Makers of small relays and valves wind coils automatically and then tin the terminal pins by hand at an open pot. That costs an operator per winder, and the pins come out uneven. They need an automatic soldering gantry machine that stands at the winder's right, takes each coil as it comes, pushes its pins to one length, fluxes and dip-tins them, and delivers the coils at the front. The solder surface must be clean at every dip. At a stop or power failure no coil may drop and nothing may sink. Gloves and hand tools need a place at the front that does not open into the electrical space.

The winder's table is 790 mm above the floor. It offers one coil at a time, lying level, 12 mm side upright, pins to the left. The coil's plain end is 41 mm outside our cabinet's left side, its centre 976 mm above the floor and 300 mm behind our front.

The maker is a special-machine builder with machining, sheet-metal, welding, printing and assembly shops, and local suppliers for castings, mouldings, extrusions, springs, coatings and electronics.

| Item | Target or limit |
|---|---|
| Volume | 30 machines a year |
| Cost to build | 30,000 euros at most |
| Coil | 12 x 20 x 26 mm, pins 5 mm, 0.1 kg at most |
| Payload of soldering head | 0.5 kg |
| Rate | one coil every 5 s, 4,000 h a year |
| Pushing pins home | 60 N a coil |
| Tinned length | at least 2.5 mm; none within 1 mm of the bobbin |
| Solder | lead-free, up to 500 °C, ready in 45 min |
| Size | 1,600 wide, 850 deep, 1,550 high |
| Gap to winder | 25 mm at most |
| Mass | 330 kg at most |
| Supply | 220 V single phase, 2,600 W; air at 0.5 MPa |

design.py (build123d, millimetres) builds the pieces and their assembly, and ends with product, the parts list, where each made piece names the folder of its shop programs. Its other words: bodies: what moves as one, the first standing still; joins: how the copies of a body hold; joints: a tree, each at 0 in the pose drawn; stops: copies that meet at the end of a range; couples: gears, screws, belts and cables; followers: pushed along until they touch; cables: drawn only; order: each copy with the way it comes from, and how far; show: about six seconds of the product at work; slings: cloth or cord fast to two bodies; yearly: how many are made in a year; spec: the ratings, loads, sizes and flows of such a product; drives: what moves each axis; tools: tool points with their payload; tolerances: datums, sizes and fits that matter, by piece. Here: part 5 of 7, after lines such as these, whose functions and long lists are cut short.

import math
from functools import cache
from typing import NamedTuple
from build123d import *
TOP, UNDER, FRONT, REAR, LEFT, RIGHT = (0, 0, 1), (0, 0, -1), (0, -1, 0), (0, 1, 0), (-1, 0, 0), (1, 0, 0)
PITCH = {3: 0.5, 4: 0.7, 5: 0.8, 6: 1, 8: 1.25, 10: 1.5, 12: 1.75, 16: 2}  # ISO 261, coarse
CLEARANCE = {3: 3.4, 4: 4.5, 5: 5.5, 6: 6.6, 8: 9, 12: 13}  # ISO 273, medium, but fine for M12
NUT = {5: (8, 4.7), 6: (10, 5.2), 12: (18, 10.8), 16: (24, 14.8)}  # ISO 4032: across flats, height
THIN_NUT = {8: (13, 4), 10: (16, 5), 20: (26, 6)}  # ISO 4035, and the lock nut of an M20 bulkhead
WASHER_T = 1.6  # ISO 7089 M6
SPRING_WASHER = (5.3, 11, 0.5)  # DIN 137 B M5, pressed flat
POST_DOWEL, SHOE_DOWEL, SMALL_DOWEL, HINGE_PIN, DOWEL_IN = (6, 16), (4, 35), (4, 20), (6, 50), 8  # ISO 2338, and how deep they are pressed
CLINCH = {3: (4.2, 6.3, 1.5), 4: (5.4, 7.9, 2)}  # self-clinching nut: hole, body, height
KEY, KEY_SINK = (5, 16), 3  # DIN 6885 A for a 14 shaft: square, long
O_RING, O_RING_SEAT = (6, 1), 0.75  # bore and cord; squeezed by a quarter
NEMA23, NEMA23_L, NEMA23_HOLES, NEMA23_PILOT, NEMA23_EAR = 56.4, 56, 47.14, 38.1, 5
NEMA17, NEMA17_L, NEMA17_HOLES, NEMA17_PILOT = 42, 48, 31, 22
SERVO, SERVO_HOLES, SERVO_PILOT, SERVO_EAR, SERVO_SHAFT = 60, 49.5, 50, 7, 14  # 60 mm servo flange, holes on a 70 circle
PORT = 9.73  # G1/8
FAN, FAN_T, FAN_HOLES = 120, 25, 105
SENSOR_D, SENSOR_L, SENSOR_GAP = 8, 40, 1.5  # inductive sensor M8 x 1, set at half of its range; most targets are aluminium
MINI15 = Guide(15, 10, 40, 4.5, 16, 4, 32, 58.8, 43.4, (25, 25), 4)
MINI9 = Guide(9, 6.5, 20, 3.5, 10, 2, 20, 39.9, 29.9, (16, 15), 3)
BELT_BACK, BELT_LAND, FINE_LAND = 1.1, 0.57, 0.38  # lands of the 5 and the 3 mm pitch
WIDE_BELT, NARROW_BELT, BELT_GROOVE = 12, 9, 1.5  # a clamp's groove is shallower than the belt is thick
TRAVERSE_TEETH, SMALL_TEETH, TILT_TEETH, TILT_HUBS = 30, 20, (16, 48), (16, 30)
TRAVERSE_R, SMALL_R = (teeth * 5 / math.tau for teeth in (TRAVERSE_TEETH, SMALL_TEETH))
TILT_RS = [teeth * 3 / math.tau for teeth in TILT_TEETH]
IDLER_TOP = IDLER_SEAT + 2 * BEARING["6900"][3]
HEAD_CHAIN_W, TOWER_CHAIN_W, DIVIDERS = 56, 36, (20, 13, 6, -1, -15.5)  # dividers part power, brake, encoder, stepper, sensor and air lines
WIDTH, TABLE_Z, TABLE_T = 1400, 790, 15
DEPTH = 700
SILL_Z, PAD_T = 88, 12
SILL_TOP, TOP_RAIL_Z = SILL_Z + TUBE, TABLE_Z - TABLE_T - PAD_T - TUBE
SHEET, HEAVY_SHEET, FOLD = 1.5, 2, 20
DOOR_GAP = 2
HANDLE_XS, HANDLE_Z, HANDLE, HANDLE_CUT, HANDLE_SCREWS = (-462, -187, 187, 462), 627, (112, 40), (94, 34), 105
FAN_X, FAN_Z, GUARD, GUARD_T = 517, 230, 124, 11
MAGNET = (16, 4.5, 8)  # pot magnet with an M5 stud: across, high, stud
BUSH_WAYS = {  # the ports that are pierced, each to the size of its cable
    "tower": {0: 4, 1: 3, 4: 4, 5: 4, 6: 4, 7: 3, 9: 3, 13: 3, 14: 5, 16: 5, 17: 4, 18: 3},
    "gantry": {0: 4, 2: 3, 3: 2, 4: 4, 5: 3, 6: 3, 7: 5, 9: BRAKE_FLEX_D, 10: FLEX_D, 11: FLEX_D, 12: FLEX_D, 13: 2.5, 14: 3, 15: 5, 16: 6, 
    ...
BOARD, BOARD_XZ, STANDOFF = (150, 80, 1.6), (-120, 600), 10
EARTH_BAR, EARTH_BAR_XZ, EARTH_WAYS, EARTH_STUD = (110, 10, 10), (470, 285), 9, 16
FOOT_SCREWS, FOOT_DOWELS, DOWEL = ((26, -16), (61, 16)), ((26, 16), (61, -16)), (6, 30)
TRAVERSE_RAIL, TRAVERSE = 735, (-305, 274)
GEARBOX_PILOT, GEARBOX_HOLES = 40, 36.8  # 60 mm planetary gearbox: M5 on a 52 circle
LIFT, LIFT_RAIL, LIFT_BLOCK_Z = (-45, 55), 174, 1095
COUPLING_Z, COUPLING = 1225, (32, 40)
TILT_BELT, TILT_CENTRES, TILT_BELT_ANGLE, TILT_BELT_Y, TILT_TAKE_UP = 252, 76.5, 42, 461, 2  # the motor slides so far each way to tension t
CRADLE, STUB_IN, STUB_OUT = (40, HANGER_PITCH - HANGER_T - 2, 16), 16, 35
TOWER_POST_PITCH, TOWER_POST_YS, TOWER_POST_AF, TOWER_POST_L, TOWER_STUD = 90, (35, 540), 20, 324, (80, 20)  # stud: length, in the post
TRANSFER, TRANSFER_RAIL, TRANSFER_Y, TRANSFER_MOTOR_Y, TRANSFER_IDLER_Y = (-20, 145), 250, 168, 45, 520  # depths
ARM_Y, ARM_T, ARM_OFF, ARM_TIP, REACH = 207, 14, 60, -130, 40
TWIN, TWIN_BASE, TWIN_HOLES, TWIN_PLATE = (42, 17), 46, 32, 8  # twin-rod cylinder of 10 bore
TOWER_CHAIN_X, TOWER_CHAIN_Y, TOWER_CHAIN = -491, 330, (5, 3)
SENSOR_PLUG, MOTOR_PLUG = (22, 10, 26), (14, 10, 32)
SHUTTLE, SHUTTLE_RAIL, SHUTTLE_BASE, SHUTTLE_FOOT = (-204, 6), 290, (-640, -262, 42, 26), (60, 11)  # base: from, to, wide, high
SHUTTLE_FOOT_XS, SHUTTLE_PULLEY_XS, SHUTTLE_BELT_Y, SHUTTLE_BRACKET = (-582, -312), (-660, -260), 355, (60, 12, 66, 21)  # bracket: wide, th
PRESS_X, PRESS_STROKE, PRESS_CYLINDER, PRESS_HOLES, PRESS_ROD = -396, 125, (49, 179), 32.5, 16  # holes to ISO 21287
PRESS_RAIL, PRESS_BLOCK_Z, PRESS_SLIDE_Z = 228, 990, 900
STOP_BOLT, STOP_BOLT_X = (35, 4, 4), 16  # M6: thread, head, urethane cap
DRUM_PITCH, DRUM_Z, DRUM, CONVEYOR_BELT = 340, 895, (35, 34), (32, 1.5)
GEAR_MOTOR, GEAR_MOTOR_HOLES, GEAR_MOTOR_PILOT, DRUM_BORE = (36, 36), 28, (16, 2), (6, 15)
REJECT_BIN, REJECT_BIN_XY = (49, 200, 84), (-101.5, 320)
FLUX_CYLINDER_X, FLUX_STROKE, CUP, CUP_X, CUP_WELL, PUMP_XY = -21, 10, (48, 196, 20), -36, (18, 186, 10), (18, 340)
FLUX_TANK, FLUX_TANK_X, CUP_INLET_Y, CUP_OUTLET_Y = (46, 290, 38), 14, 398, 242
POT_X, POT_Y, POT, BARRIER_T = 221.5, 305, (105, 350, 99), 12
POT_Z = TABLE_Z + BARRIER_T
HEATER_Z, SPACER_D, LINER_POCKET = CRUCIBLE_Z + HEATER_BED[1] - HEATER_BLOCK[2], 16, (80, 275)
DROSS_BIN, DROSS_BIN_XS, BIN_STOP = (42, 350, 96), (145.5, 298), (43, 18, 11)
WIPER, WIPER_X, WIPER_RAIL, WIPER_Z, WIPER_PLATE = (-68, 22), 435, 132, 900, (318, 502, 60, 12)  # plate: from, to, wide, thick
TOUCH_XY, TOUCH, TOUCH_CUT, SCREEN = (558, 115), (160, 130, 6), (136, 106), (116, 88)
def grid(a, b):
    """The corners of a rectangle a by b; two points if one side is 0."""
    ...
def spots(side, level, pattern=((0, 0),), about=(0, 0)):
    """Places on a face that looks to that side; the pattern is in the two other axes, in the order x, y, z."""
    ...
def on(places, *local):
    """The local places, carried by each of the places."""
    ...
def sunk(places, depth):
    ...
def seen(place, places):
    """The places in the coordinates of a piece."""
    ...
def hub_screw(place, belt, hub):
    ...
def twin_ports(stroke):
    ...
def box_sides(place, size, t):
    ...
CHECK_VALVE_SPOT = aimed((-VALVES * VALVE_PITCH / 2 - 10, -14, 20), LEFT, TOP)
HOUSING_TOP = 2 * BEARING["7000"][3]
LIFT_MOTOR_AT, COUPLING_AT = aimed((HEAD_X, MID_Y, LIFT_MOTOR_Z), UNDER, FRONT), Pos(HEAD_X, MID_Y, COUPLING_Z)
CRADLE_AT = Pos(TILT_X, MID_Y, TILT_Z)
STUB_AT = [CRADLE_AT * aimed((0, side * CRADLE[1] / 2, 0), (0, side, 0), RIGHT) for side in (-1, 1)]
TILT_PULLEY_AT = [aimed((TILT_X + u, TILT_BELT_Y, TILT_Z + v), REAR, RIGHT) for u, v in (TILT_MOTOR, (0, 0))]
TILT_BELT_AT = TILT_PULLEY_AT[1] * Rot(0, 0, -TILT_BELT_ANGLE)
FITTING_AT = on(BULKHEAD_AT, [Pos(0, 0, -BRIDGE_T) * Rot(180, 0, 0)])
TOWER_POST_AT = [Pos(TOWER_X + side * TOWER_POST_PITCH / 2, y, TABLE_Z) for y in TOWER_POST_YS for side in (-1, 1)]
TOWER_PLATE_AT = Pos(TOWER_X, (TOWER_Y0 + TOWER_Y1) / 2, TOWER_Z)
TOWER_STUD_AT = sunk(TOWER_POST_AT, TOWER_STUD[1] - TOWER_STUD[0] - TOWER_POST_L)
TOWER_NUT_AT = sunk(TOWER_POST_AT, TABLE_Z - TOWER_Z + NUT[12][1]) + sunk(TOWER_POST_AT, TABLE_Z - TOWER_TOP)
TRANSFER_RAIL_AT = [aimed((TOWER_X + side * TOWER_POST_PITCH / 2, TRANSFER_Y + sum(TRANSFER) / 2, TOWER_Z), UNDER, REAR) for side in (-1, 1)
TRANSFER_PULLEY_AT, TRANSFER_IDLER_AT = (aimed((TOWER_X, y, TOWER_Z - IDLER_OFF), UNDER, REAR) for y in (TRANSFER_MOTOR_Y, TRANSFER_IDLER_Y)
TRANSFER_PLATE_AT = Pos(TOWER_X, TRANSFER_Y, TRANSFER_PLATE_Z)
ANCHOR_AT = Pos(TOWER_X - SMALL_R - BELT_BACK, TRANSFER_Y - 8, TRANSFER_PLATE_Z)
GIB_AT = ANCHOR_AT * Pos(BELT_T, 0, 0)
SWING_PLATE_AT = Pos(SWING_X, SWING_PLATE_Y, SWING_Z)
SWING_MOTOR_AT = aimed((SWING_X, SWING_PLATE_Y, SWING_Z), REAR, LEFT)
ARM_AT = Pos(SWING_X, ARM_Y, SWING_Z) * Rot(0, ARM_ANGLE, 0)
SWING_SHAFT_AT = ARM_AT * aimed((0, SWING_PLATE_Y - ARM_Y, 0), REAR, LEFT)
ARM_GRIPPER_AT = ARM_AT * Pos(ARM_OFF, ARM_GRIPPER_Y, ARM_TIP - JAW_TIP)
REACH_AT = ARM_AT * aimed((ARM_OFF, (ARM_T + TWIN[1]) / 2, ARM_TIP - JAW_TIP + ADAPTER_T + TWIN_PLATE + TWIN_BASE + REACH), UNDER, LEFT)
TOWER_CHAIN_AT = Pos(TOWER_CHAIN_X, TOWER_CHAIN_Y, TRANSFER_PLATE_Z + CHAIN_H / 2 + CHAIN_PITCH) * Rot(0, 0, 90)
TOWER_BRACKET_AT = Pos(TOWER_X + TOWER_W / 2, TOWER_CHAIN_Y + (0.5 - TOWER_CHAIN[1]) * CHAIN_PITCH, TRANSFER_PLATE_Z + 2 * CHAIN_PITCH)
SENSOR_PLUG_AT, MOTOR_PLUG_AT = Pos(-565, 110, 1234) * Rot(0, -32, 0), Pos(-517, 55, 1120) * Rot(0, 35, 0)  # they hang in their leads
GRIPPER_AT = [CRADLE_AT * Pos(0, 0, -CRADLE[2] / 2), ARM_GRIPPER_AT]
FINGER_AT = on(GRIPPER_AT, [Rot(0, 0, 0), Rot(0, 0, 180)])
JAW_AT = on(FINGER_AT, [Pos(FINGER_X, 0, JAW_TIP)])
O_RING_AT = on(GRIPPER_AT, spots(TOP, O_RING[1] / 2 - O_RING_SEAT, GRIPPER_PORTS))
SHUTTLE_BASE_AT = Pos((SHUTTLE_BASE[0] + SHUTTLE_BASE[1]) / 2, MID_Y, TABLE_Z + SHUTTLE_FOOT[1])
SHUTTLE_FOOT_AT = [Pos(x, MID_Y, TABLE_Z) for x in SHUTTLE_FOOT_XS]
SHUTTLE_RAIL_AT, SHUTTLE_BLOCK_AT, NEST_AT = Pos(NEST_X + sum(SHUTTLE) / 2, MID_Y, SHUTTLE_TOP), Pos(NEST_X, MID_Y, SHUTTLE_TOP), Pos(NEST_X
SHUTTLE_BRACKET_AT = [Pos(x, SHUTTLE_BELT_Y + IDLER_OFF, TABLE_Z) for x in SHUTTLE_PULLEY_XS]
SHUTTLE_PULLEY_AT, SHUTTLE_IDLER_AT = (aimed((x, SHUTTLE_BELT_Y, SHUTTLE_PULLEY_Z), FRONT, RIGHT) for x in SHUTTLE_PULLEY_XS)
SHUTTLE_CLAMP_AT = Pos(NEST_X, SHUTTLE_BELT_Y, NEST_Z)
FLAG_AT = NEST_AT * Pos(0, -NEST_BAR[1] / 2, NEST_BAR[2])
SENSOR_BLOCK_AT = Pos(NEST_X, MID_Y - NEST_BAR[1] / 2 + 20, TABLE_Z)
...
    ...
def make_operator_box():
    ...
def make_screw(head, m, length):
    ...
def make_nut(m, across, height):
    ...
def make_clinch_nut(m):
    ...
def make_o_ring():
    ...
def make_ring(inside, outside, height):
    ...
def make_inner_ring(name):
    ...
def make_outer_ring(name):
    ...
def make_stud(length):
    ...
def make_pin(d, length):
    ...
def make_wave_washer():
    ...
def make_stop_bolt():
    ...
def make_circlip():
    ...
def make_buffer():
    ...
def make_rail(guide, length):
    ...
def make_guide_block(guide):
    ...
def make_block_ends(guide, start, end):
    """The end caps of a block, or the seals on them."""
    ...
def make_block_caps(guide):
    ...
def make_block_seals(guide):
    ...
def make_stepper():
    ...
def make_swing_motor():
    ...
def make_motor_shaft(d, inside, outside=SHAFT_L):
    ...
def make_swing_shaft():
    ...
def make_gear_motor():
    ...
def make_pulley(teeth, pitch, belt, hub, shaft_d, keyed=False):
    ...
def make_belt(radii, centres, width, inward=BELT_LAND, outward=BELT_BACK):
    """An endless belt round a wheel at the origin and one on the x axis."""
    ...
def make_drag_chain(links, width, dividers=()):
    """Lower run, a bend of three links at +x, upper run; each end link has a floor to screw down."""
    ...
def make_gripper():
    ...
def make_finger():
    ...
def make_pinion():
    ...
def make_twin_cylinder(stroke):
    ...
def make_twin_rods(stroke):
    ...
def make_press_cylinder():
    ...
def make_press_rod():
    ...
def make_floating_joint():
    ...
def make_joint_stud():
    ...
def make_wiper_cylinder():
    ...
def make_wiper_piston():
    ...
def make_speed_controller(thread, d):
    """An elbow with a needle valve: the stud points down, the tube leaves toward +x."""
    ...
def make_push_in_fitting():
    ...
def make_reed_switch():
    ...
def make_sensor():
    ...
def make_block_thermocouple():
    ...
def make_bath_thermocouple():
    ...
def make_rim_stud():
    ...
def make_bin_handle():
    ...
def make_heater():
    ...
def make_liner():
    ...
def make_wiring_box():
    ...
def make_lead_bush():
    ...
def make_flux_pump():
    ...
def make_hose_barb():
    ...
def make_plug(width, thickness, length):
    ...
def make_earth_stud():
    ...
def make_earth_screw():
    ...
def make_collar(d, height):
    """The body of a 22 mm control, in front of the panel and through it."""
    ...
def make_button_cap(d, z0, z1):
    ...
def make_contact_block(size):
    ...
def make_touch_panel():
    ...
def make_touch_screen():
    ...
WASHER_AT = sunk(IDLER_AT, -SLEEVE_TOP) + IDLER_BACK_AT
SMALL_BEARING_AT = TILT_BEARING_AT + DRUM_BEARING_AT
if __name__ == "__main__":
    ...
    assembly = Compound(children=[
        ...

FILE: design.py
        TILT_PULLEY_AT[1] * make_pulley(TILT_TEETH[1], 3, NARROW_BELT, TILT_HUBS[1], 10),  # Tilt pulley-1
        TILT_BELT_AT * make_belt(TILT_RS[::-1], TILT_CENTRES, NARROW_BELT, FINE_LAND),  # Tilt belt-1
        CRADLE_AT * make_cradle(),  # Cradle-1
        *[at * make_stub_shaft() for at in STUB_AT],  # Stub shaft
        *[at * make_gripper() for at in GRIPPER_AT],  # Gripper
        *[at * make_o_ring() for at in O_RING_AT],  # O-ring
        *[at * make_pinion() for at in GRIPPER_AT],  # Gripper pinion
        *[at * make_finger() for at in FINGER_AT],  # Gripper finger
        *[at * make_head_jaw() for at in JAW_AT[:2]],  # Head jaw
        *[at * make_head_pad() for at in JAW_AT[:2]],  # Head pad
        *[at * make_arm_jaw() for at in JAW_AT[2:]],  # Arm jaw
        *[at * make_arm_pad() for at in JAW_AT[2:]],  # Arm pad

        *[at * make_tower_post() for at in TOWER_POST_AT],  # Tower post
        *[at * make_stud(TABLE_T + TOWER_STUD[1]) for at in sunk(TOWER_POST_AT, -TOWER_STUD[1])],  # Short stud
        *[at * make_stud(TOWER_STUD[0]) for at in TOWER_STUD_AT],  # Long stud, thread lock
        *[at * make_nut(12, *NUT[12]) for at in TOWER_NUT_AT],  # Nut M12
        TOWER_PLATE_AT * make_tower_plate(),  # Tower plate-1
        *[at * make_rail(MINI15, TRANSFER_RAIL) for at in TRANSFER_RAIL_AT],  # Transfer rail
        TRANSFER_PULLEY_AT * make_belt((SMALL_R, SMALL_R), TRANSFER_IDLER_Y - TRANSFER_MOTOR_Y, NARROW_BELT),  # Transfer belt-1
        TRANSFER_PLATE_AT * make_transfer_plate(),  # Transfer plate-1
        ANCHOR_AT * make_belt_anchor(),  # Belt anchor-1
        GIB_AT * make_belt_gib(),  # Belt gib-1
        SWING_PLATE_AT * make_swing_plate(),  # Swing plate-1
        SWING_MOTOR_AT * make_swing_motor(),  # Swing motor-1
        SWING_SHAFT_AT * make_swing_shaft(),  # Swing motor shaft-1
        ARM_AT * make_swing_arm(),  # Swing arm-1
        REACH_AT * make_twin_cylinder(REACH),  # Reach cylinder-1
        REACH_AT * make_twin_rods(REACH),  # Reach rods-1
        ARM_GRIPPER_AT * make_gripper_adapter(),  # Gripper adapter-1
        TOWER_BRACKET_AT * make_tower_bracket(),  # Tower bracket-1
        TOWER_CHAIN_AT * make_drag_chain(TOWER_CHAIN, TOWER_CHAIN_W),  # Tower drag chain-1
        SENSOR_PLUG_AT * make_plug(*SENSOR_PLUG),  # Sensor plug-1
        MOTOR_PLUG_AT * make_plug(*MOTOR_PLUG),  # Motor plug-1

        *[at * make_shuttle_foot() for at in SHUTTLE_FOOT_AT],  # Shuttle foot
        SHUTTLE_BASE_AT * make_shuttle_base(),  # Shuttle base-1
        SHUTTLE_RAIL_AT * make_rail(MINI15, SHUTTLE_RAIL),  # Shuttle rail-1
        SHUTTLE_BRACKET_AT[0] * make_shuttle_motor_bracket(),  # Shuttle motor bracket-1
        SHUTTLE_BRACKET_AT[1] * make_shuttle_idler_bracket(),  # Shuttle idler bracket-1
        SHUTTLE_PULLEY_AT * make_belt((SMALL_R, SMALL_R), SHUTTLE_PULLEY_XS[1] - SHUTTLE_PULLEY_XS[0], NARROW_BELT),  # Shuttle belt-1
        NEST_AT * make_nest_bar(),  # Nest bar-1
        SHUTTLE_CLAMP_AT * make_shuttle_clamp(),  # Shuttle clamp-1
        FLAG_AT * make_shuttle_flag(),  # Shuttle flag-1
        SENSOR_BLOCK_AT * make_sensor_block(),  # Sensor block-1

        PRESS_FOOT_AT * make_press_foot(),  # Press foot-1
        PRESS_COLUMN_AT * make_press_column(),  # Press column-1

        PRESS_GUSSET_AT * make_press_gusset(),  # Press gusset-1
        PRESS_PLATE_AT * make_press_plate(),  # Press plate-1
        PRESS_RAIL_AT * make_rail(MINI15, PRESS_RAIL),  # Press rail-1
        PRESS_CAP_AT * make_press_cap(),  # Press cap-1
        *[at * make_press_stop() for at in PRESS_STOP_AT],  # Press stop
        STOP_BOLT_AT * make_stop_bolt(),  # Stop bolt-1
        PRESS_CYLINDER_AT * make_press_cylinder(),  # Press cylinder-1
        PRESS_CYLINDER_AT * make_press_rod(),  # Press piston rod-1
        *[at * make_speed_controller(PORT, 14) for at in on([PRESS_CYLINDER_AT], PRESS_PORTS)],  # Large speed controller
        JOINT_AT * make_floating_joint(),  # Floating joint-1
        JOINT_AT * make_joint_stud(),  # Floating joint stud-1
        *[at * make_nut(10, *THIN_NUT[10]) for at in JOINT_NUT_AT],  # Rod nut
        SLIDE_PLATE_AT * make_slide_plate(),  # Slide plate-1
        PRESS_TOOL_AT * make_press_slide(),  # Press slide-1
        DOG_AT * make_press_dog(),  # Press dog-1
        PRESS_TOOL_AT * make_press_tool(),  # Press tool-1
        PRESS_TOOL_AT * make_press_pad(),  # Press pad-1

        *[at * make_conveyor_foot() for at in CONVEYOR_FOOT_AT],  # Conveyor foot
        *[at * make_conveyor_leg() for at in CONVEYOR_LEG_AT],  # Conveyor leg
        CONVEYOR_SIDE_AT[0] * make_conveyor_left_side(),  # Conveyor left side-1
        CONVEYOR_SIDE_AT[1] * make_conveyor_right_side(),  # Conveyor right side-1
        BED_AT * make_conveyor_bed(),  # Conveyor bed-1
        *[at * make_cross_bar() for at in CROSS_BAR_AT],  # Cross bar
        *[at * make_drum() for at in DRUM_AT],  # Drum
        *[at * make_wave_washer() for at in WAVE_WASHER_AT],  # Wave washer
        DRUM_AT[1] * Rot(0, 0, 90) * make_belt((DRUM[0] / 2, DRUM[0] / 2), DRUM_PITCH, CONVEYOR_BELT[0], 0, CONVEYOR_BELT[1]),  # Conveyor belt-1
        GEAR_MOTOR_AT * make_gear_motor(),  # Gear motor-1
        GEAR_MOTOR_AT * make_motor_shaft(6, 20, 22),  # Gear motor shaft-1
        PARTS_TRAY_AT * make_parts_tray(),  # Parts tray-1
        REJECT_BIN_AT * make_reject_bin(),  # Reject bin-1
        *[at * make_reject_bin_side() for at in box_sides(REJECT_BIN_AT, REJECT_BIN, SHEET)],  # Reject bin side

        FLUX_BASE_AT * make_flux_base(),  # Flux base-1
        *[at * make_flux_bracket() for at in FLUX_BRACKET_AT],  # Flux bracket
        *[at * make_deck_tab() for at in TAB_AT],  # Deck tab
        DECK_AT * make_flux_deck(),  # Flux deck-1
        FLUX_CYLINDER_AT * make_twin_cylinder(FLUX_STROKE),  # Flux cylinder-1
        FLUX_CYLINDER_AT * make_twin_rods(FLUX_STROKE),  # Flux rods-1
        CUP_AT * make_flux_cup(),  # Flux cup-1
        *[at * make_hose_barb() for at in BARB_AT],  # Hose barb
        PUMP_AT * make_flux_pump(),  # Flux pump-1
        FLUX_TANK_AT * make_flux_tank(),  # Flux tank-1
        *[at * make_flux_tank_side() for at in box_sides(FLUX_TANK_AT, FLUX_TANK, SHEET)],  # Flux tank side

        BARRIER_AT * make_heat_barrier(),  # Heat barrier-1
        POT_AT * make_pot_casing(),  # Pot casing-1
        *[at * make_pot_casing_side() for at in box_sides(POT_AT, POT, HEAVY_SHEET)],  # Pot casing side
        POT_AT * Pos(0, 0, HEAVY_SHEET) * make_liner(),  # Pot liner-1
        *[at * make_ring(CLEARANCE[5], SPACER_D, HEATER_Z - POT_Z - HEAVY_SHEET) for at in SPACER_AT],  # Ceramic spacer
        HEATER_BLOCK_AT * make_heater_block(),  # Heater block-1
        *[at * make_heater() for at in HEATER_AT],  # Heater
        *[at * make_ring(*SPRING_WASHER) for at in sunk(SCREWS["pot"].at, SPRING_WASHER[2])],  # Spring washer
        THERMOCOUPLE_AT * make_block_thermocouple(),  # Block thermocouple-1
        BATH_PROBE_AT * make_bath_thermocouple(),  # Bath thermocouple-1
        BATH_PROBE_AT * make_rim_stud(),  # Rim stud-1
        RIM_EARTH_AT * make_earth_stud(),  # Pot earth stud-1
        BLOCK_EARTH_AT * make_earth_screw(),  # Pot earth screw-1
        *[at * make_lead_bush() for at in LEAD_WAYS],  # Lead bush
        WIRING_BOX_AT * make_wiring_box(),  # Wiring box-1
        CRUCIBLE_AT * make_crucible(),  # Crucible-1
        *[at * make_crucible_side() for at in CRUCIBLE_SIDE_AT],  # Crucible side
        *[at * make_pot_rim() for at in RIM_AT],  # Pot rim
        *[at * make_pot_bracket() for at in POT_BRACKET_AT],  # Pot bracket
        *[at * make_dross_bin() for at in DROSS_BIN_AT],  # Dross bin
        *[at * make_dross_bin_side() for bin_ in DROSS_BIN_AT for at in box_sides(bin_, DROSS_BIN, SHEET)],  # Dross bin side
        *[at * make_bin_handle() for at in BIN_HANDLE_AT],  # Bin handle
        BIN_STOP_AT * make_bin_stop(),  # Bin stop-1
        WIPER_FOOT_AT * make_wiper_foot(),  # Wiper foot-1
        WIPER_STAND_AT * make_wiper_stand(),  # Wiper stand-1
        WIPER_PLATE_AT * make_wiper_plate(),  # Wiper plate-1
        WIPER_BRACKET_AT * make_wiper_bracket(),  # Wiper bracket-1
        WIPER_RAIL_AT * make_rail(MINI9, WIPER_RAIL),  # Wiper rail-1
        WIPER_BLOCK_AT * make_guide_block(MINI9),  # Wiper block-1
        WIPER_BLOCK_AT * make_block_ends(MINI9, MINI9.steel_l, MINI9.block_l),  # Wiper block caps-1
        WIPER_CYLINDER_AT * make_wiper_cylinder(),  # Wiper cylinder-1
        WIPER_CYLINDER_AT * make_wiper_piston(),  # Wiper piston rod-1
        *[at * make_nut(5, *NUT[5]) for at in (WIPER_NUT_AT, BATH_PROBE_AT * Pos(0, 0, HEAVY_SHEET))],  # Nut M5
        WIPER_SLIDE_AT * make_wiper_slide(),  # Wiper slide-1
        *[at * make_wiper_rod() for at in WIPER_ROD_AT],  # Wiper rod
        HINGE_AT * Pos(0, 0, -HINGE_PIN[1] / 2) * make_pin(*HINGE_PIN),  # Hinge pin-1
        BLADE_AT * make_blade_holder(),  # Blade holder-1
        BLADE_AT * make_wiper_blade(),  # Wiper blade-1

        BOX_BASE_AT * make_box_base(),  # Box base-1
        BOX_AT * make_operator_box(),  # Operator box-1
        TOUCH_AT * make_touch_panel(),  # Touch panel-1
        TOUCH_AT * make_touch_screen(),  # Touch screen-1
        STOP_AT * make_collar(36, 10),  # Stop button collar-1
        STOP_AT * make_button_cap(40, 10, 30),  # Stop button-1
        STOP_AT * make_contact_block(20),  # Stop contacts-1
        *[at * make_collar(29, 10) for at in START_AT],  # Start button collar
        *[at * make_button_cap(23, 10, 14) for at in START_AT],  # Start button
        *[at * make_contact_block(10) for at in START_AT],  # Start contacts

        *[at * make_guide_block(MINI15) for at in BLOCK_AT],  # Guide block
        *[at * make_block_caps(MINI15) for at in BLOCK_AT],  # Block caps
        *[at * make_block_seals(MINI15) for at in BLOCK_AT],  # Block seals
        *[at * make_buffer() for at in BUFFER_AT],  # Buffer
        *[at * make_end_stop() for at in END_STOP_AT],  # End stop
        *[at * make_stepper() for at in STEPPER_AT],  # Stepper
        *[at * make_motor_shaft(8, NEMA23_L) for at in STEPPER_AT],  # Stepper shaft
        *[at * make_pulley(SMALL_TEETH, 5, NARROW_BELT, 22, 8) for at in (TRANSFER_PULLEY_AT, SHUTTLE_PULLEY_AT)],  # Small pulley
        *[at * make_small_idler() for at in IDLER_AT[1:]],  # Small idler
        *[at * make_idler_sleeve() for at in IDLER_AT],  # Idler sleeve
        *[at * make_inner_ring("6900") for at in IDLER_BEARING_AT],  # Bearing 6900 inner
        *[at * make_outer_ring("6900") for at in IDLER_BEARING_AT],  # Bearing 6900 outer
        *[at * make_circlip() for at in sunk(IDLER_AT, -IDLER_TOP)],  # Circlip
        *[at * make_ring(6.4, 12, WASHER_T) for at in WASHER_AT],  # Washer
        *[at * make_nut(6, *NUT[6]) for at in sunk(IDLER_BACK_AT, -WASHER_T) + [STOP_NUT_AT]],  # Nut M6
        *[at * make_inner_ring("6800") for at in SMALL_BEARING_AT],  # Bearing 6800 inner
        *[at * make_outer_ring("6800") for at in SMALL_BEARING_AT],  # Bearing 6800 outer
        *[at * make_speed_controller(5, 9) for at in SMALL_VALVE_AT],  # Speed controller
        *[at * make_push_in_fitting() for at in FITTING_AT],  # Push-in fitting
        *[at * make_reed_switch() for at in REED_AT],  # Reed switch
        *[at * make_sensor() for at in SENSOR_AT],  # Sensor
        *[at * make_nut(8, *THIN_NUT[8]) for at in SENSOR_NUT_AT],  # Sensor nut
        *[at * make_clinch_nut(4) for at in CLINCH_AT],  # Clinch nut M4
        *[at * make_clinch_nut(3) for at in SMALL_CLINCH_AT],  # Clinch nut M3

        *[at * make_screw("Button", 3, 6) for at in SCREW_PLACES["Button screw M3x6"]],  # Button screw M3x6
        *[at * make_screw("Button", 3, 6) for at in SCREW_PLACES["Button screw M3x6, thread lock"]],  # Button screw M3x6, thread lock
        *[at * make_screw("Button", 3, 8) for at in SCREW_PLACES["Button screw M3x8"]],  # Button screw M3x8
        *[at * make_screw("Button", 4, 6) for at in SCREW_PLACES["Button screw M4x6"]],  # Button screw M4x6
        *[at * make_screw("Button", 4, 6) for at in SCREW_PLACES["Button screw M4x6, thread lock"]],  # Button screw M4x6, thread lock
        *[at * make_screw("Button", 4, 8) for at in SCREW_PLACES["Button screw M4x8"]],  # Button screw M4x8
        *[at * make_screw("Button", 4, 8) for at in SCREW_PLACES["Button screw M4x8, thread lock"]],  # Button screw M4x8, thread lock
        *[at * make_screw("Button", 4, 12) for at in SCREW_PLACES["Button screw M4x12"]],  # Button screw M4x12
        *[at * make_screw("Button", 4, 12) for at in SCREW_PLACES["Button screw M4x12, thread lock"]],  # Button screw M4x12, thread lock
        *[at * make_screw("Button", 5, 12) for at in SCREW_PLACES["Button screw M5x12"]],  # Button screw M5x12
        *[at * make_screw("Button", 5, 25) for at in SCREW_PLACES["Button screw M5x25"]],  # Button screw M5x25
        *[at * make_screw("Button", 6, 12) for at in SCREW_PLACES["Button screw M6x12"]],  # Button screw M6x12
        *[at * make_screw("Cap", 3, 8) for at in SCREW_PLACES["Cap screw M3x8, thread lock"]],  # Cap screw M3x8, thread lock
        *[at * make_screw("Cap", 3, 10) for at in SCREW_PLACES["Cap screw M3x10"]],  # Cap screw M3x10
        *[at * make_screw("Cap", 3, 10) for at in SCREW_PLACES["Cap screw M3x10, thread lock"]],  # Cap screw M3x10, thread lock
        *[at * make_screw("Cap", 3, 12) for at in SCREW_PLACES["Cap screw M3x12"]],  # Cap screw M3x12
        *[at * make_screw("Cap", 3, 12) for at in SCREW_PLACES["Cap screw M3x12, thread lock"]],  # Cap screw M3x12, thread lock
        *[at * make_screw("Cap", 3, 16) for at in SCREW_PLACES["Cap screw M3x16, thread lock"]],  # Cap screw M3x16, thread lock
        *[at * make_screw("Cap", 3, 20) for at in SCREW_PLACES["Cap screw M3x20, thread lock"]],  # Cap screw M3x20, thread lock
        *[at * make_screw("Cap", 4, 12) for at in SCREW_PLACES["Cap screw M4x12"]],  # Cap screw M4x12
        *[at * make_screw("Cap", 4, 12) for at in SCREW_PLACES["Cap screw M4x12, thread lock"]],  # Cap screw M4x12, thread lock
        *[at * make_screw("Cap", 4, 16) for at in SCREW_PLACES["Cap screw M4x16"]],  # Cap screw M4x16
        *[at * make_screw("Cap", 4, 16) for at in SCREW_PLACES["Cap screw M4x16, thread lock"]],  # Cap screw M4x16, thread lock
        *[at * make_screw("Cap", 4, 20) for at in SCREW_PLACES["Cap screw M4x20, thread lock"]],  # Cap screw M4x20, thread lock
        *[at * make_screw("Cap", 4, 25) for at in SCREW_PLACES["Cap screw M4x25"]],  # Cap screw M4x25
        *[at * make_screw("Cap", 4, 25) for at in SCREW_PLACES["Cap screw M4x25, thread lock"]],  # Cap screw M4x25, thread lock
        *[at * make_screw("Cap", 4, 35) for at in SCREW_PLACES["Cap screw M4x35"]],  # Cap screw M4x35
        *[at * make_screw("Cap", 4, 35) for at in SCREW_PLACES["Cap screw M4x35, thread lock"]],  # Cap screw M4x35, thread lock
        *[at * make_screw("Cap", 5, 12) for at in SCREW_PLACES["Cap screw M5x12, thread lock"]],  # Cap screw M5x12, thread lock
        *[at * make_screw("Cap", 5, 16) for at in SCREW_PLACES["Cap screw M5x16"]],  # Cap screw M5x16
        *[at * make_screw("Cap", 5, 16) for at in SCREW_PLACES["Cap screw M5x16, thread lock"]],  # Cap screw M5x16, thread lock
        *[at * make_screw("Cap", 5, 20) for at in SCREW_PLACES["Cap screw M5x20"]],  # Cap screw M5x20
        *[at * make_screw("Cap", 5, 20) for at in SCREW_PLACES["Cap screw M5x20, thread lock"]],  # Cap screw M5x20, thread lock
        *[at * make_screw("Cap", 5, 25) for at in SCREW_PLACES["Cap screw M5x25"]],  # Cap screw M5x25
        *[at * make_screw("Cap", 5, 25) for at in SCREW_PLACES["Cap screw M5x25, thread lock"]],  # Cap screw M5x25, thread lock
        *[at * make_screw("Cap", 5, 30) for at in SCREW_PLACES["Cap screw M5x30"]],  # Cap screw M5x30
        *[at * make_screw("Cap", 5, 30) for at in SCREW_PLACES["Cap screw M5x30, thread lock"]],  # Cap screw M5x30, thread lock
        *[at * make_screw("Cap", 5, 45) for at in SCREW_PLACES["Cap screw M5x45"]],  # Cap screw M5x45
        *[at * make_screw("Cap", 5, 50) for at in SCREW_PLACES["Cap screw M5x50"]],  # Cap screw M5x50
        *[at * make_screw("Cap", 5, 50) for at in SCREW_PLACES["Cap screw M5x50, thread lock"]],  # Cap screw M5x50, thread lock
        *[at * make_screw("Cap", 5, 70) for at in SCREW_PLACES["Cap screw M5x70"]],  # Cap screw M5x70
        *[at * make_screw("Cap", 6, 12) for at in SCREW_PLACES["Cap screw M6x12"]],  # Cap screw M6x12
        *[at * make_screw("Cap", 6, 16) for at in SCREW_PLACES["Cap screw M6x16"]],  # Cap screw M6x16
        *[at * make_screw("Cap", 6, 16) for at in SCREW_PLACES["Cap screw M6x16, thread lock"]],  # Cap screw M6x16, thread lock
        *[at * make_screw("Cap", 6, 20) for at in SCREW_PLACES["Cap screw M6x20"]],  # Cap screw M6x20
        *[at * make_screw("Cap", 6, 20) for at in SCREW_PLACES["Cap screw M6x20, thread lock"]],  # Cap screw M6x20, thread lock
        *[at * make_screw("Cap", 6, 25) for at in SCREW_PLACES["Cap screw M6x25"]],  # Cap screw M6x25
        *[at * make_screw("Cap", 6, 30) for at in SCREW_PLACES["Cap screw M6x30, thread lock"]],  # Cap screw M6x30, thread lock
        *[at * make_screw("Cap", 6, 40) for at in SCREW_PLACES["Cap screw M6x40, thread lock"]],  # Cap screw M6x40, thread lock
        *[at * make_screw("Cap", 6, 55) for at in SCREW_PLACES["Cap screw M6x55, thread lock"]],  # Cap screw M6x55, thread lock
        *[at * make_screw("Countersunk", 3, 10) for at in SCREW_PLACES["Countersunk screw M3x10, thread lock"]],  # Countersunk screw M3x10, thread lock
        *[at * make_screw("Countersunk", 8, 25) for at in SCREW_PLACES["Countersunk screw M8x25"]],  # Countersunk screw M8x25
        *[at * make_screw("Set", 4, 5) for at in SCREW_PLACES["Set screw M4x5, thread lock"]],  # Set screw M4x5, thread lock
        *[at * make_screw("Set", 4, 8) for at in SCREW_PLACES["Set screw M4x8"]],  # Set screw M4x8
        *[at * make_screw("Set", 4, 8) for at in SCREW_PLACES["Set screw M4x8, thread lock"]],  # Set screw M4x8, thread lock
        *[at * make_screw("Set", 5, 25) for at in SCREW_PLACES["Set screw M5x25"]],  # Set screw M5x25
    ])


# ---------------------------------------------------------------- product

def each(*names):
    """Copies by name: "Tie" is the only one, "Leg-2" one of several, "Leg-1:4" a run, "@head" a group."""
    found = []
    for name in names:
        piece, _, numbers = name.rpartition("-")
        if name.startswith("@"):
            found.append(name)
        elif not numbers.replace(":", "").isdigit():
            found.append(f"{name}-1")
        else:
            first, _, last = numbers.partition(":")
            found += [f"{piece}-{k}" for k in range(int(first), int(last or first) + 1)]
    return found


def screws_of(name):
    """The copies in one screw joint."""
    joint, before = SCREWS[name], list(SCREWS)[:list(SCREWS).index(name)]
    first = sum(len(SCREWS[other].at) for other in before if SCREWS[other].name == joint.name)
    return [f"{joint.name}-{first + k + 1}" for k in range(len(joint.at))]


def clinch_nuts(*names):
    """The self-clinching nuts of these joints, which follow each other."""
    first = sum(len(SCREWS[other].at) for other in CLINCHED[:CLINCHED.index(names[0])])
    return f"Clinch nut M4-{first + 1}:{first + sum(len(SCREWS[name].at) for name in names)}"


def blocks(numbers):
    return [f"{part}-{numbers}" for part in ("Guide block", "Block caps", "Block seals")]


def bearing(name, numbers):
    return [f"Bearing {name} {ring}-{numbers}" for ring in ("inner", "outer")]


def point(place, x=0, y=0, z=0):
    return [round(v, 3) for v in (place * Pos(x, y, z)).position]


def way(place, x=0, y=0, z=1):
    return [round(v, 4) for v in (place * Pos(x, y, z)).position - place.position]


def threads(male, d, places, length, pitch=None):
    return [{"male": male, "d": d, "pitch": pitch or PITCH[d], "from": point(at), "to": point(at, z=-length)} for at in places]


def made(material, finish, *names):
    return {name: {"folder": name.lower().replace(" ", "_"), "material": material, "finish": finish} for name in names}


def bought(name, material, finish, grams, tapped_holes=None, **more):
    return {"bought": name, "material": material, "finish": finish, "grams": grams, **({"threads": tapped_holes} if tapped_holes else {}), **more}


def body(name, *names):
    return each(*names) + [copy for key, joint in SCREWS.items() if joint.body == name for copy in screws_of(key)]


def joined(kind, ones, others):
    """Joins pair by pair; a single copy on one side is joined to all on the other."""
    ones, others = each(*ones.split(", ")), each(*others.split(", "))
    count = max(len(ones), len(others))
    return [[ones[k * len(ones) // count], others[k * len(others) // count], kind] for k in range(count)]


def slide(name, parent, moves, place, axis, travel, **more):
    return {"name": name, "type": "slide", "on": parent, "moves": moves, "at": point(place), "axis": list(axis), "range": list(travel), **more}


def hinge(name, parent, place, moves=None, **more):
    return {"name": name, "type": "hinge", "on": parent, "moves": moves or name, "at": point(place), "axis": way(place), **more}


def stops(joint, travel, *pairs):
    return [{"joint": joint, "at": end, "between": each(*pair)} for end, pair in zip(travel, pairs * 2)]


def drive(joint, by, rated, peak, speed, **more):
    return {"joint": joint, "by": each(*by), "rated": rated, "peak": peak, "speed": speed, **more}


def put(side, travel, *names):
    return {"put": each(*names), "from": list(side), "travel": travel}


def wound(name):
    return {"put": each(name), "in_place": "wound"}


def group(name, first, *steps):
    return {"group": name, "steps": [{"put": each(*first.split(", "))}, *steps]}


def fasten(*names, share=0, of=1):
    """Steps that drive the screws of these joints, or one of so many equal shares of them."""
    steps = []
    for name in names:
        joint, by_side = SCREWS[name], {}
        count = len(joint.at) // of
        for copy, place in list(zip(screws_of(name), joint.at))[share * count:(share + 1) * count]:
            by_side.setdefault(tuple(v + 0 for v in way(place)), []).append(copy)
        steps += [{"put": copies, "from": list(side), "travel": joint.length + max(joint.sink, 0) + 2} for side, copies in by_side.items()]
    return steps


def fit_sensors(first, last=None):
    side, numbers = way(SENSOR_AT[first - 1]), f"{first}:{last or first}"
    return [put(side, 35, f"Sensor-{numbers}"), put(side, 32, f"Sensor nut-{numbers}")]


def fit_valves(first, last):
    return [put(way(SMALL_VALVE_AT[first - 1]), 8, f"Speed controller-{first}:{last}")]


def fit_idler(k, wheel):
    """Bearings, circlip and sleeve go into the idler, and the idler on its seat."""
    out, back = way(IDLER_AT[k - 1]), way(IDLER_AT[k - 1], z=-1)
    return [group(f"idler {k}", wheel, put(out, 20, *bearing("6900", 2 * k - 1)), put(out, 20, *bearing("6900", 2 * k)), put(out, 10, "Circlip-%d" % k), put(back, 20, f"Idler sleeve-{k}")),
            put(out, 20, f"@idler {k}"), put(out, 10, f"Washer-{k}")]


def fit_end_stops(first):
    """The two end stops of a rail, each with its buffer."""
    return [step for k in (first, first + 1) for step in (group(f"end stop {k}", f"End stop-{k}", put(way(END_STOP_AT[k - 1], 1, 0, 0), 10, f"Buffer-{6 + k}")),
                                                          put(way(END_STOP_AT[k - 1]), 20, f"@end stop {k}"))]


def fit_gripper(k, kind):
    """A gripper with its padded jaws, as a group."""
    at, steps = GRIPPER_AT[k - 1], []
    for n, (side, name) in enumerate(((1, f"{kind} jaw"), (-1, f"{kind} counter jaw")), 1):
        steps += [group(name, f"{kind.title()} jaw-{n}", put(way(at, -side, 0, 0), 5, f"{kind.title()} pad-{n}")), put(way(at, side, 0, 0), 10, f"@{name}"), *fasten(name)]
    return group(f"{kind} gripper", f"Gripper-{k}, Gripper pinion-{k}, Gripper finger-{2 * k - 1}:{2 * k}", *steps, put(way(at), 5, f"O-ring-{2 * k - 1}:{2 * k}"),
                 put(way(at, 0, 1, 0), 10, f"Reed switch-{8 + k}"))


def welded_box(name, hull_copy, side, first):
    return group(name, hull_copy, put(LEFT, 10, f"{side}-{first}"), put(RIGHT, 10, f"{side}-{first + 1}"))


def hang(name, side):
    """A door tips out at the top and lifts off its pins."""
    edge = [0, DEPTH / 2 - side * DEPTH / 2, SILL_TOP + DOOR_GAP]
    return {"put": each(name), "turn": {"at": edge, "axis": [side, 0, 0], "angle": 6}, "path": [[0, 0, 8], [0, -side * 150, 0]]}


WHITE, BLUE, ANODISED, BLACK = "#e3e3dd paint", "#3a70cc paint", "#e4e5e8 anodised aluminium", "#1e1e21 anodise"
ALUMINIUM, STAINLESS, STEEL = "aluminium 6061-T6", "stainless steel 304", "mild steel S235"
STEPPER = "NEMA stepper motor 23, 56 x 56, D shaft 8 x 30, 1.2 N m, 2.8 A"
SWING_STEPPER = "geared NEMA stepper motor 23, 1.2 N m, 2.8 A, with 10:1 planetary gearbox of 5 arcmin, keyed shaft 14 x 30, and 24 V power-off brake of 2 N m"
TILT_STEPPER = "NEMA stepper motor 17, 42 x 48, D shaft 5 x 30, 0.55 N m, 1.7 A, with 24 V power-off brake of 0.5 N m"
LIFT_SERVO = "AC servo motor 220 V 200 W, 0.64 N m, 60 flange, with encoder and 24 V holding brake"
TRAVERSE_SERVO = "geared AC servo motor 220 V 400 W, 60 flange, with encoder and 3:1 planetary gearbox, 3.5 N m at its output"
CONVEYOR_MOTOR = "DC gear motor 24 V 6 W, 60 rpm, 0.5 N m, pilot 16"
BALL_SCREW = "ball screw and nut 12 x 5, C7, with machined ends"
AIR_GRIPPER = "parallel air cylinder gripper, 12 bore, 8 stroke, rack and pinion, with switch groove"
REACH_CYLINDER, FLUX_CYLINDER = (f"twin-rod air cylinder 10 x {stroke}" for stroke in (REACH, FLUX_STROKE))
PRESS_AIR, WIPER_AIR = f"compact air cylinder 32 x {PRESS_STROKE}, rod M10 x 1.25", f"free-mount air cylinder 16 x {WIPER[1] - WIPER[0]}, fluororubber seals"
BLOCK_15, BLOCK_9 = "linear guide carriage, miniature 15, long, 6.37 kN", "linear guide carriage, miniature 9, long, 2.55 kN"
FOOT, WHEEL, PULL = "levelling foot M16, base 82, 800 kg", "heavy swivel castor, plate 60 x 60, 56 x 30 nylon, 120 kg", "recessed pull handle 112 x 40"
FAN_UNIT, FAN_FILTER = "axial fan 120 x 120 x 25, 24 V 4 W, 135 m3/h", "fan guard with filter mat, 120"
MAIN_KNOB, STOP_HEAD, START_HEAD = "lockable knob for a 22 mm main switch", "emergency stop button 22 mm, 40 mm head, twist release", "push button 22 mm, green"
HMI, SWIVEL = "touch panel 5.7 inch, 24 V 6 W", "floating joint M10 x 1.25"

COLLAR_THREAD, RING_THREAD = threads(True, 22, spots(TOP, 0), 12, 1.5), threads(False, 22, spots(TOP, -SHEET), 11.5, 1.5)
M20 = threads(True, 20, spots(TOP, 0), 10, 1.5)
STANDARD = {"Cap": "ISO4762", "Button": "ISO7380", "Countersunk": "ISO10642", "Set": "ISO4026"}


def twin_threads(stroke):
    return threads(False, 4, spots(UNDER, 0, grid(TWIN_HOLES, 0)), 6) + threads(False, 5, twin_ports(stroke), 5)


def rod_threads(stroke):
    return threads(False, 4, spots(TOP, TWIN_BASE + stroke + TWIN_PLATE, grid(TWIN_HOLES, 0)), TWIN_PLATE - 2)


def hub_thread(belt, hub, shaft_d):
    return threads(False, 4, [hub_screw(Pos(), belt, hub)], (hub - shaft_d) / 2)


def rail_15(length):
    return bought(f"linear guide rail, miniature 15, {length} long", "bearing steel", "ground steel", round(1.06 * length))


def timing_belt(pitch, width, length):
    return bought(f"timing belt HTD {pitch}M, {width} wide, {length} long", "rubber CR", "black rubber", round(0.002 * width * length), flexible=True)


def control(name, grams, finish="grey plastic"):
    return bought(name, "PC-ABS V0", finish, grams)


PIECES = {
    **made(STEEL, WHITE, "Leg", "Sill", "Cross tube", "Foot plate", "Door lug", "Panel bar"),
    **made(STEEL, BLUE, "Top rail", "End rail", "Table pad"),
    **made("steel DC01", WHITE, "Floor", "Left panel", "Right panel", "Rear panel", "Left door", "Right door", "Left recess", "Right recess", "Box base", "Operator box"),
    **made("steel DC01", "#efeee2 enamel", "Pot casing", "Pot casing side"),
    **made(STEEL, "#62666e steel", "Table"),
    **made("galvanised steel DX51D", "zinc steel", "Electrical panel"),
    **made("FR4", "green plastic", "Output board"),
    **made(ALUMINIUM, ANODISED, "Gantry foot", "Gantry post", "Gantry gusset", "Front beam", "Rear beam", "Left stop", "Right stop", "Drive plate", "Idler slide", "Jack block", "Traverse idler",
           "Shoe", "Head plate", "Tie", "Bridge", "Motor bracket", "Belt bracket", "Belt clamp", "Lift end", "Lift beam", "Front hanger", "Rear hanger", "Cradle",
           "Tower plate", "Transfer plate", "Belt anchor", "Belt gib", "Swing plate", "Swing arm", "Gripper adapter", "Shuttle base", "Nest bar", "Shuttle clamp", "Sensor block",
           "Press foot", "Press column", "Press gusset", "Press plate", "Press cap", "Press stop", "Slide plate", "Press slide", "Press dog",
           "Conveyor left side", "Conveyor right side", "Conveyor bed", "Cross bar", "Conveyor foot", "Conveyor leg", "Drum", "Flux base", "Flux bracket", "Deck tab",
           "Pot bracket", "Bin stop", "Wiper foot", "Wiper stand", "Wiper plate", "Wiper bracket", "Wiper slide"),
    **made(ALUMINIUM, BLACK, "Shuttle foot", "Shuttle motor bracket", "Shuttle idler bracket", "Small idler", "End stop"),
    **made("cast iron", "grey steel", "Heater block"),
    **made("steel C45", "blackened steel", "Idler sleeve", "Bearing housing", "Stub shaft"),
    **made(STEEL, "nickel", "Tower post", "Press tool"),
    **made(STAINLESS, "stainless steel", "Chain tray", "Chain bracket", "Tower bracket", "Head jaw", "Arm jaw", "Shuttle flag", "Parts tray", "Reject bin", "Reject bin side", "Flux deck",
           "Flux tank", "Flux tank side", "Dross bin", "Dross bin side", "Wiper rod", "Blade holder"),
    **made("titanium grade 2", "titanium", "Crucible", "Crucible side", "Pot rim", "Wiper blade"),
    **made("rubber FKM", "black rubber", "Arm pad", "Press pad"),
    **made("foam", "dark grey foam", "Head pad"),  # silicone sponge for 200 C, bonded with silicone
    **made("acetal (POM)", "white plastic", "Flux cup"),
    **made("phenolic laminate", "#26221f plastic", "Heat barrier"),

    **{joint.name: {"bought": f"{STANDARD[joint.head]} M{joint.m}x{joint.length}", "finish": "stainless steel"} for joint in SCREWS.values()},
    **{f"Nut M{m}": {"bought": f"ISO4032 M{m}"} for m in NUT},
    **{f"Clinch nut M{m}": {"bought": f"CLINCH M{m}"} for m in CLINCH},
    "O-ring": {"bought": f"ORING {O_RING[0]}x{O_RING[1]}", "material": "rubber FKM"},
    "Key": bought(f"parallel key DIN6885 A {KEY[0]} x {KEY[0]} x {KEY[1]}, steel C45", "steel C45", "bright steel", 3),
    "Bearing nut": bought("self-locking bearing nut M10 x 1 for a ball screw's fixed end", "steel", "blackened steel", 9, threads(False, 10, spots(TOP, 8), 8, 1)),
    "Rod nut": {"bought": "ISO4035 M10x1.25"},
    "Sensor nut": {"bought": "ISO4035 M8x1"},
    "Washer": {"bought": "ISO7089 M6"},
    **{name: {"bought": f"ISO2338 {d}x{length}"} for name, (d, length) in {"Dowel": DOWEL, "Post dowel": POST_DOWEL, "Shoe dowel": SHOE_DOWEL, "Small dowel": SMALL_DOWEL, "Hinge pin": HINGE_PIN}.items()},
    "Spring washer": {"bought": "DIN137 M5"},
    "Wave washer": bought("wave washer 18.6 x 15.3 x 0.25 for a 19 bearing, 25 N at a height of 1", "spring steel", "blackened spring steel", 0.2),
    "Stop bolt": bought(f"stop bolt M6 x {STOP_BOLT[0]} with urethane cap", "steel", "zinc steel", 10, threads(True, 6, spots(TOP, 0), STOP_BOLT[0])),
    "Door magnet": bought("pot magnet 16 x 4.5 with M5 stud, 50 N", "steel", "nickel", 8, threads(True, 5, spots(TOP, 0), MAGNET[2])),
    "Short stud": {"bought": f"ROD M12x{TABLE_T + TOWER_STUD[1]}"},
    "Long stud, thread lock": {"bought": f"ROD M12x{TOWER_STUD[0]}"},
    **{f"Bearing {name} {ring}": {"bought": f"BEARING {name}"} for name in ("6900", "6800", "698") for ring in ("inner", "outer")},
    "Bearing 7000 inner": bought("angular contact ball bearing 7000, 10 x 26 x 8", "bearing steel", "ground steel", 6),
    "Bearing 7000 outer": bought("angular contact ball bearing 7000, 10 x 26 x 8", "bearing steel", "ground steel", 13),
    "Circlip": bought("bore circlip DIN 472 22 x 1, groove 23 x 1.1", "spring steel", "blackened spring steel", 1),
    "Lock nut M20": bought("lock nut M20 x 1.5", "brass", "nickel", 12, threads(False, 20, spots(TOP, THIN_NUT[20][1]), THIN_NUT[20][1], 1.5)),
    "Door pin": bought("weld pin 5 x 8, ISO 13918 UT", STEEL, WHITE, 1.2),
    "Standoff": bought("brass standoff M3, 10 high, male-female", "brass", "brass", 2.2, threads(True, 3, spots(TOP, 0), 6) + threads(False, 3, spots(TOP, STANDOFF), 6)),
    "Buffer": bought("rubber stop buffer 10 x 10 with M4 stud", "rubber NBR", "black rubber", 1.8, threads(True, 4, spots(TOP, 0), 7)),

    "Levelling foot": bought(FOOT, "PA6-GF30", "black plastic", 190),
    "Levelling foot stud": bought(FOOT, "steel", "zinc steel", 130, threads(True, 16, spots(TOP, SILL_Z + 15), SILL_Z - 35)),
    "Castor fork": bought(WHEEL, "steel", "zinc steel", 230),
    "Castor wheel": bought(WHEEL, "PA6", "black plastic", 80),
    "Handle": bought(PULL, "aluminium", ANODISED, 36),
    "Handle end": bought(PULL, "ABS", "black plastic", 3, threads(False, 3, spots(REAR, 0, about=(HANDLE_SCREWS / 2, 0)), 5.3)),
    "Fan guard": bought(FAN_FILTER, "ABS", "#2b2b30 plastic", 55, threads(False, 4, spots(UNDER, 0, grid(FAN_HOLES, FAN_HOLES)), GUARD_T - 1)),
    "Filter mat": bought(FAN_FILTER, "foam", "black foam", 2),
    "Fan": bought(FAN_UNIT, "PBT-GF30", "black plastic", 130),
    "Fan impeller": bought(FAN_UNIT, "PBT-GF30", "black plastic", 45),
    **{f"{name.title()} bush": bought(f"membrane cable entry for a 50 hole, IP54, pierced for {len(ways)} cables", "silicone", "black rubber", 13) for name, ways in BUSH_WAYS.items()},

    "Top-hat rail": bought("top-hat rail 35 x 7.5, IEC 60715", "steel", "zinc steel", 200),
    "Earth leakage breaker": control("earth leakage circuit breaker 2 poles, 230 V 16 A, 30 mA", 220, "white plastic"),
    "Circuit breaker": control("circuit breaker 2 poles, 230 V 10 A", 200, "white plastic"),
    "Contactor": control("contactor 230 V 12 A, coil 24 V, with mirror contact", 350),
    "Safety relay": control("safety relay 24 V, two channels, monitored reset, 3 contacts 6 A and a signal contact", 190, "yellow plastic"),
    "Temperature controller": control("temperature controller 24 V, type K input, relay drive, ready contact and RS-485", 220),
    "Thermal cutout": control("latching thermal cut-out 24 V, type K input, opens at 600 C, with signal contact", 140),
    "Level relay": control("conductive level relay 24 V, isolated probe circuit 5 V 1 mA, PNP output, 1 ms", 110),
    "PLC": control("PLC 24 V, 32 inputs, 24 transistor outputs, 6 pulse axes, RS-485", 700, "dark grey plastic"),
    "Terminal strip": control("rail terminals 2.5 mm2, 500 V 24 A, 64 ways, with earth terminals", 560),
    "Servo drive": control("servo drive 220 V 400 W, 2.8 A, 8.4 A peak", 900, "dark grey plastic"),
    "Stepper drive": control("stepper drive 48 V 4.2 A, with 24 V brake output", 280, "black plastic"),
    "Control supply": bought("enclosed power supply 230 V to 24 V 6.5 A", "aluminium", "aluminium", 480),
    "Stepper supply": bought("enclosed power supply 230 V to 48 V 7.3 A", "aluminium", "aluminium", 700),
    "Solid state relay": bought("solid state relay 230 V 25 A on its heat sink, input 24 V", "aluminium", BLACK, 330),
    "Valve manifold": bought("manifold of six 5/2 solenoid valves, 24 V 2.5 W, 0.8 MPa; two on a gallery of their own, three on pilot check plates with hand bleeds", "aluminium", "aluminium", 1400,
                             threads(False, 5, [CHECK_VALVE_SPOT], 5)),
    "Check valve": bought("push-in check valve, stud M5, tube 4", "brass", "nickel", 8, threads(True, 5, spots(TOP, 0), 3.6)),
    "Air unit": bought("air filter and regulator with gauge, take-off and 24 V soft-start dump valve, 1 MPa", "aluminium", "light grey paint", 750),
    "Main switch collar": bought(MAIN_KNOB, "PA6", "yellow plastic", 20, COLLAR_THREAD),
    "Main switch knob": bought(MAIN_KNOB, "PA6", "red plastic", 8),
    "Main switch": bought("main switch 2 poles, 230 V 20 A, with fixing ring", "PA6", "grey plastic", 80, RING_THREAD),
    "Mains inlet": bought("circular power inlet M20 x 1.5, 2 poles and earth, 250 V 16 A", "PA6", "black plastic", 16, M20),
    "Earth bar": bought(f"earth terminal bar, {EARTH_WAYS} ways", "brass", "brass", 80),
    "Earth stud": bought("earth weld stud M6 x 16 with ring terminal, toothed washer and nut", "steel", "zinc steel", 8),
    "Earth screw": bought("earth screw M6 x 12 with ring terminal and toothed washer", "steel", "zinc steel", 7, threads(True, 6, spots(TOP, 0), 9)),
    "Air inlet": bought("bulkhead push-in fitting M20 x 1.5, tube 8", "brass", "nickel", 60, M20),
    "Winder socket": bought("circular signal socket M20 x 1.5, 8 poles, 24 V", "zinc", "nickel", 40, M20),
    "Touch panel": bought(HMI, "PC-ABS V0", "#b9bbc0 plastic", 430, threads(False, 3, spots(UNDER, 0, TOUCH_HOLES), TOUCH[2] - 0.7)),
    "Touch screen": bought(HMI, "glass", "#8e97ad plastic", 25),
    "Stop button collar": bought(STOP_HEAD, "PA6", "#f2c263 plastic", 14, COLLAR_THREAD),
    "Stop button": bought(STOP_HEAD, "PA6", "#dc4b3c plastic", 18),
    "Stop contacts": bought("contact block 2 NC, 240 V 3 A, with fixing ring", "PA6", "grey plastic", 35, RING_THREAD),
    "Start button collar": bought(START_HEAD, "PA6", "black plastic", 10, COLLAR_THREAD),
    "Start button": bought(START_HEAD, "PA6", "#2fae72 plastic", 2),
    "Start contacts": bought("contact block 1 NO, 240 V 3 A, with fixing ring", "PA6", "grey plastic", 20, RING_THREAD),
    "Sensor": bought("inductive proximity sensor M8 x 1, 24 V PNP, range 3 on all metals (factor 1)", "brass", "nickel", 12, threads(True, 8, spots(TOP, SENSOR_L), SENSOR_L, 1)),
    "Reed switch": bought("cylinder reed switch 24 V, with groove clamp", "PA6", "black plastic", 0.6),
    "Sensor plug": bought("in-line plug and socket, 4 poles, 24 V 3 A", "PA6", "black plastic", 5),
    "Motor plug": bought("in-line plug and socket, 4 poles, 48 V 9 A", "PA6", "white plastic", 5),
    "Level probe": bought("solder level probe M6, insulated titanium pin", "titanium grade 2", "titanium", 9, threads(True, 6, spots(TOP, 0), CRADLE[2])),

    "Traverse rail": rail_15(TRAVERSE_RAIL), "Lift rail": rail_15(LIFT_RAIL), "Transfer rail": rail_15(TRANSFER_RAIL), "Shuttle rail": rail_15(SHUTTLE_RAIL), "Press rail": rail_15(PRESS_RAIL),
    "Wiper rail": bought(f"linear guide rail, miniature 9, {WIPER_RAIL} long", "bearing steel", "ground steel", 55),
    "Guide block": bought(BLOCK_15, "bearing steel", "ground steel", 88, threads(False, 3, spots(TOP, MINI15.top, grid(*MINI15.holes)), MINI15.deep)),
    "Block caps": bought(BLOCK_15, "acetal (POM)", "#5dbb82 plastic", 4),
    "Block seals": bought(BLOCK_15, "TPE", "#c9564a plastic", 1),
    "Wiper block": bought(BLOCK_9, "bearing steel", "ground steel", 25, threads(False, 3, spots(TOP, MINI9.top, grid(*MINI9.holes)), MINI9.deep)),
    "Wiper block caps": bought(BLOCK_9, "acetal (POM)", "#5dbb82 plastic", 1.5),
    "Traverse servo": bought(TRAVERSE_SERVO, "aluminium", "dark grey paint", 2000, threads(False, 5, spots(TOP, 0, grid(GEARBOX_HOLES, GEARBOX_HOLES)), 10)),
    "Traverse servo shaft": bought(TRAVERSE_SERVO, "steel", "ground steel", 100),
    "Lift servo": bought(LIFT_SERVO, "aluminium", ANODISED, 1100),
    "Lift encoder": bought(LIFT_SERVO, "PA6-GF30", "#4a4a4e plastic", 70),
    "Lift servo shaft": bought(LIFT_SERVO, "steel", "ground steel", 160),
    "Stepper": bought(STEPPER, "steel", "black paint", 650),
    "Stepper shaft": bought(STEPPER, "steel", "ground steel", 34),
    "Swing motor": bought(SWING_STEPPER, "steel", "black paint", 1760, threads(False, 5, spots(TOP, 0, grid(GEARBOX_HOLES, GEARBOX_HOLES)), 10)),
    "Swing motor shaft": bought(SWING_STEPPER, "steel", "ground steel", 92),
    "Tilt motor": bought(TILT_STEPPER, "steel", "black paint", 560, threads(False, 3, spots(TOP, 0, grid(NEMA17_HOLES, NEMA17_HOLES)), 4.5)),
    "Tilt motor shaft": bought(TILT_STEPPER, "steel", "ground steel", 16),
    "Gear motor": bought(CONVEYOR_MOTOR, "steel", "zinc steel", 150, threads(False, 3, spots(TOP, 0, grid(0, GEAR_MOTOR_HOLES)), 6)),
    "Gear motor shaft": bought(CONVEYOR_MOTOR, "steel", "ground steel", 9),
    "Coupling": bought("disc coupling 32 x 40, bores 8 and 14, 2.5 N m", "aluminium", "aluminium", 68,
                       [t for name, d in (("coupling, screw", 8), ("coupling, motor", SERVO_SHAFT)) for t in threads(False, 4, seen(COUPLING_AT, SCREWS[name].at), (COUPLING[0] - d) / 2)]),
    "Ball screw": bought(BALL_SCREW, "bearing steel", "bright steel", 195, threads(True, 10, spots(TOP, HOUSING_TOP + 9), 10, 1)),
    "Ball nut": bought(BALL_SCREW, "bearing steel", "grey steel", 155),
    "Traverse pulley": bought("flanged timing pulley, HTD 5M, 30 teeth for a belt 12 wide, bore 14 with keyway", "aluminium", "aluminium", 80, hub_thread(WIDE_BELT, 33, SERVO_SHAFT)),
    "Small pulley": bought("flanged timing pulley, HTD 5M, 20 teeth for a belt 9 wide, bore 8", "aluminium", "aluminium", 31, hub_thread(NARROW_BELT, 22, 8)),
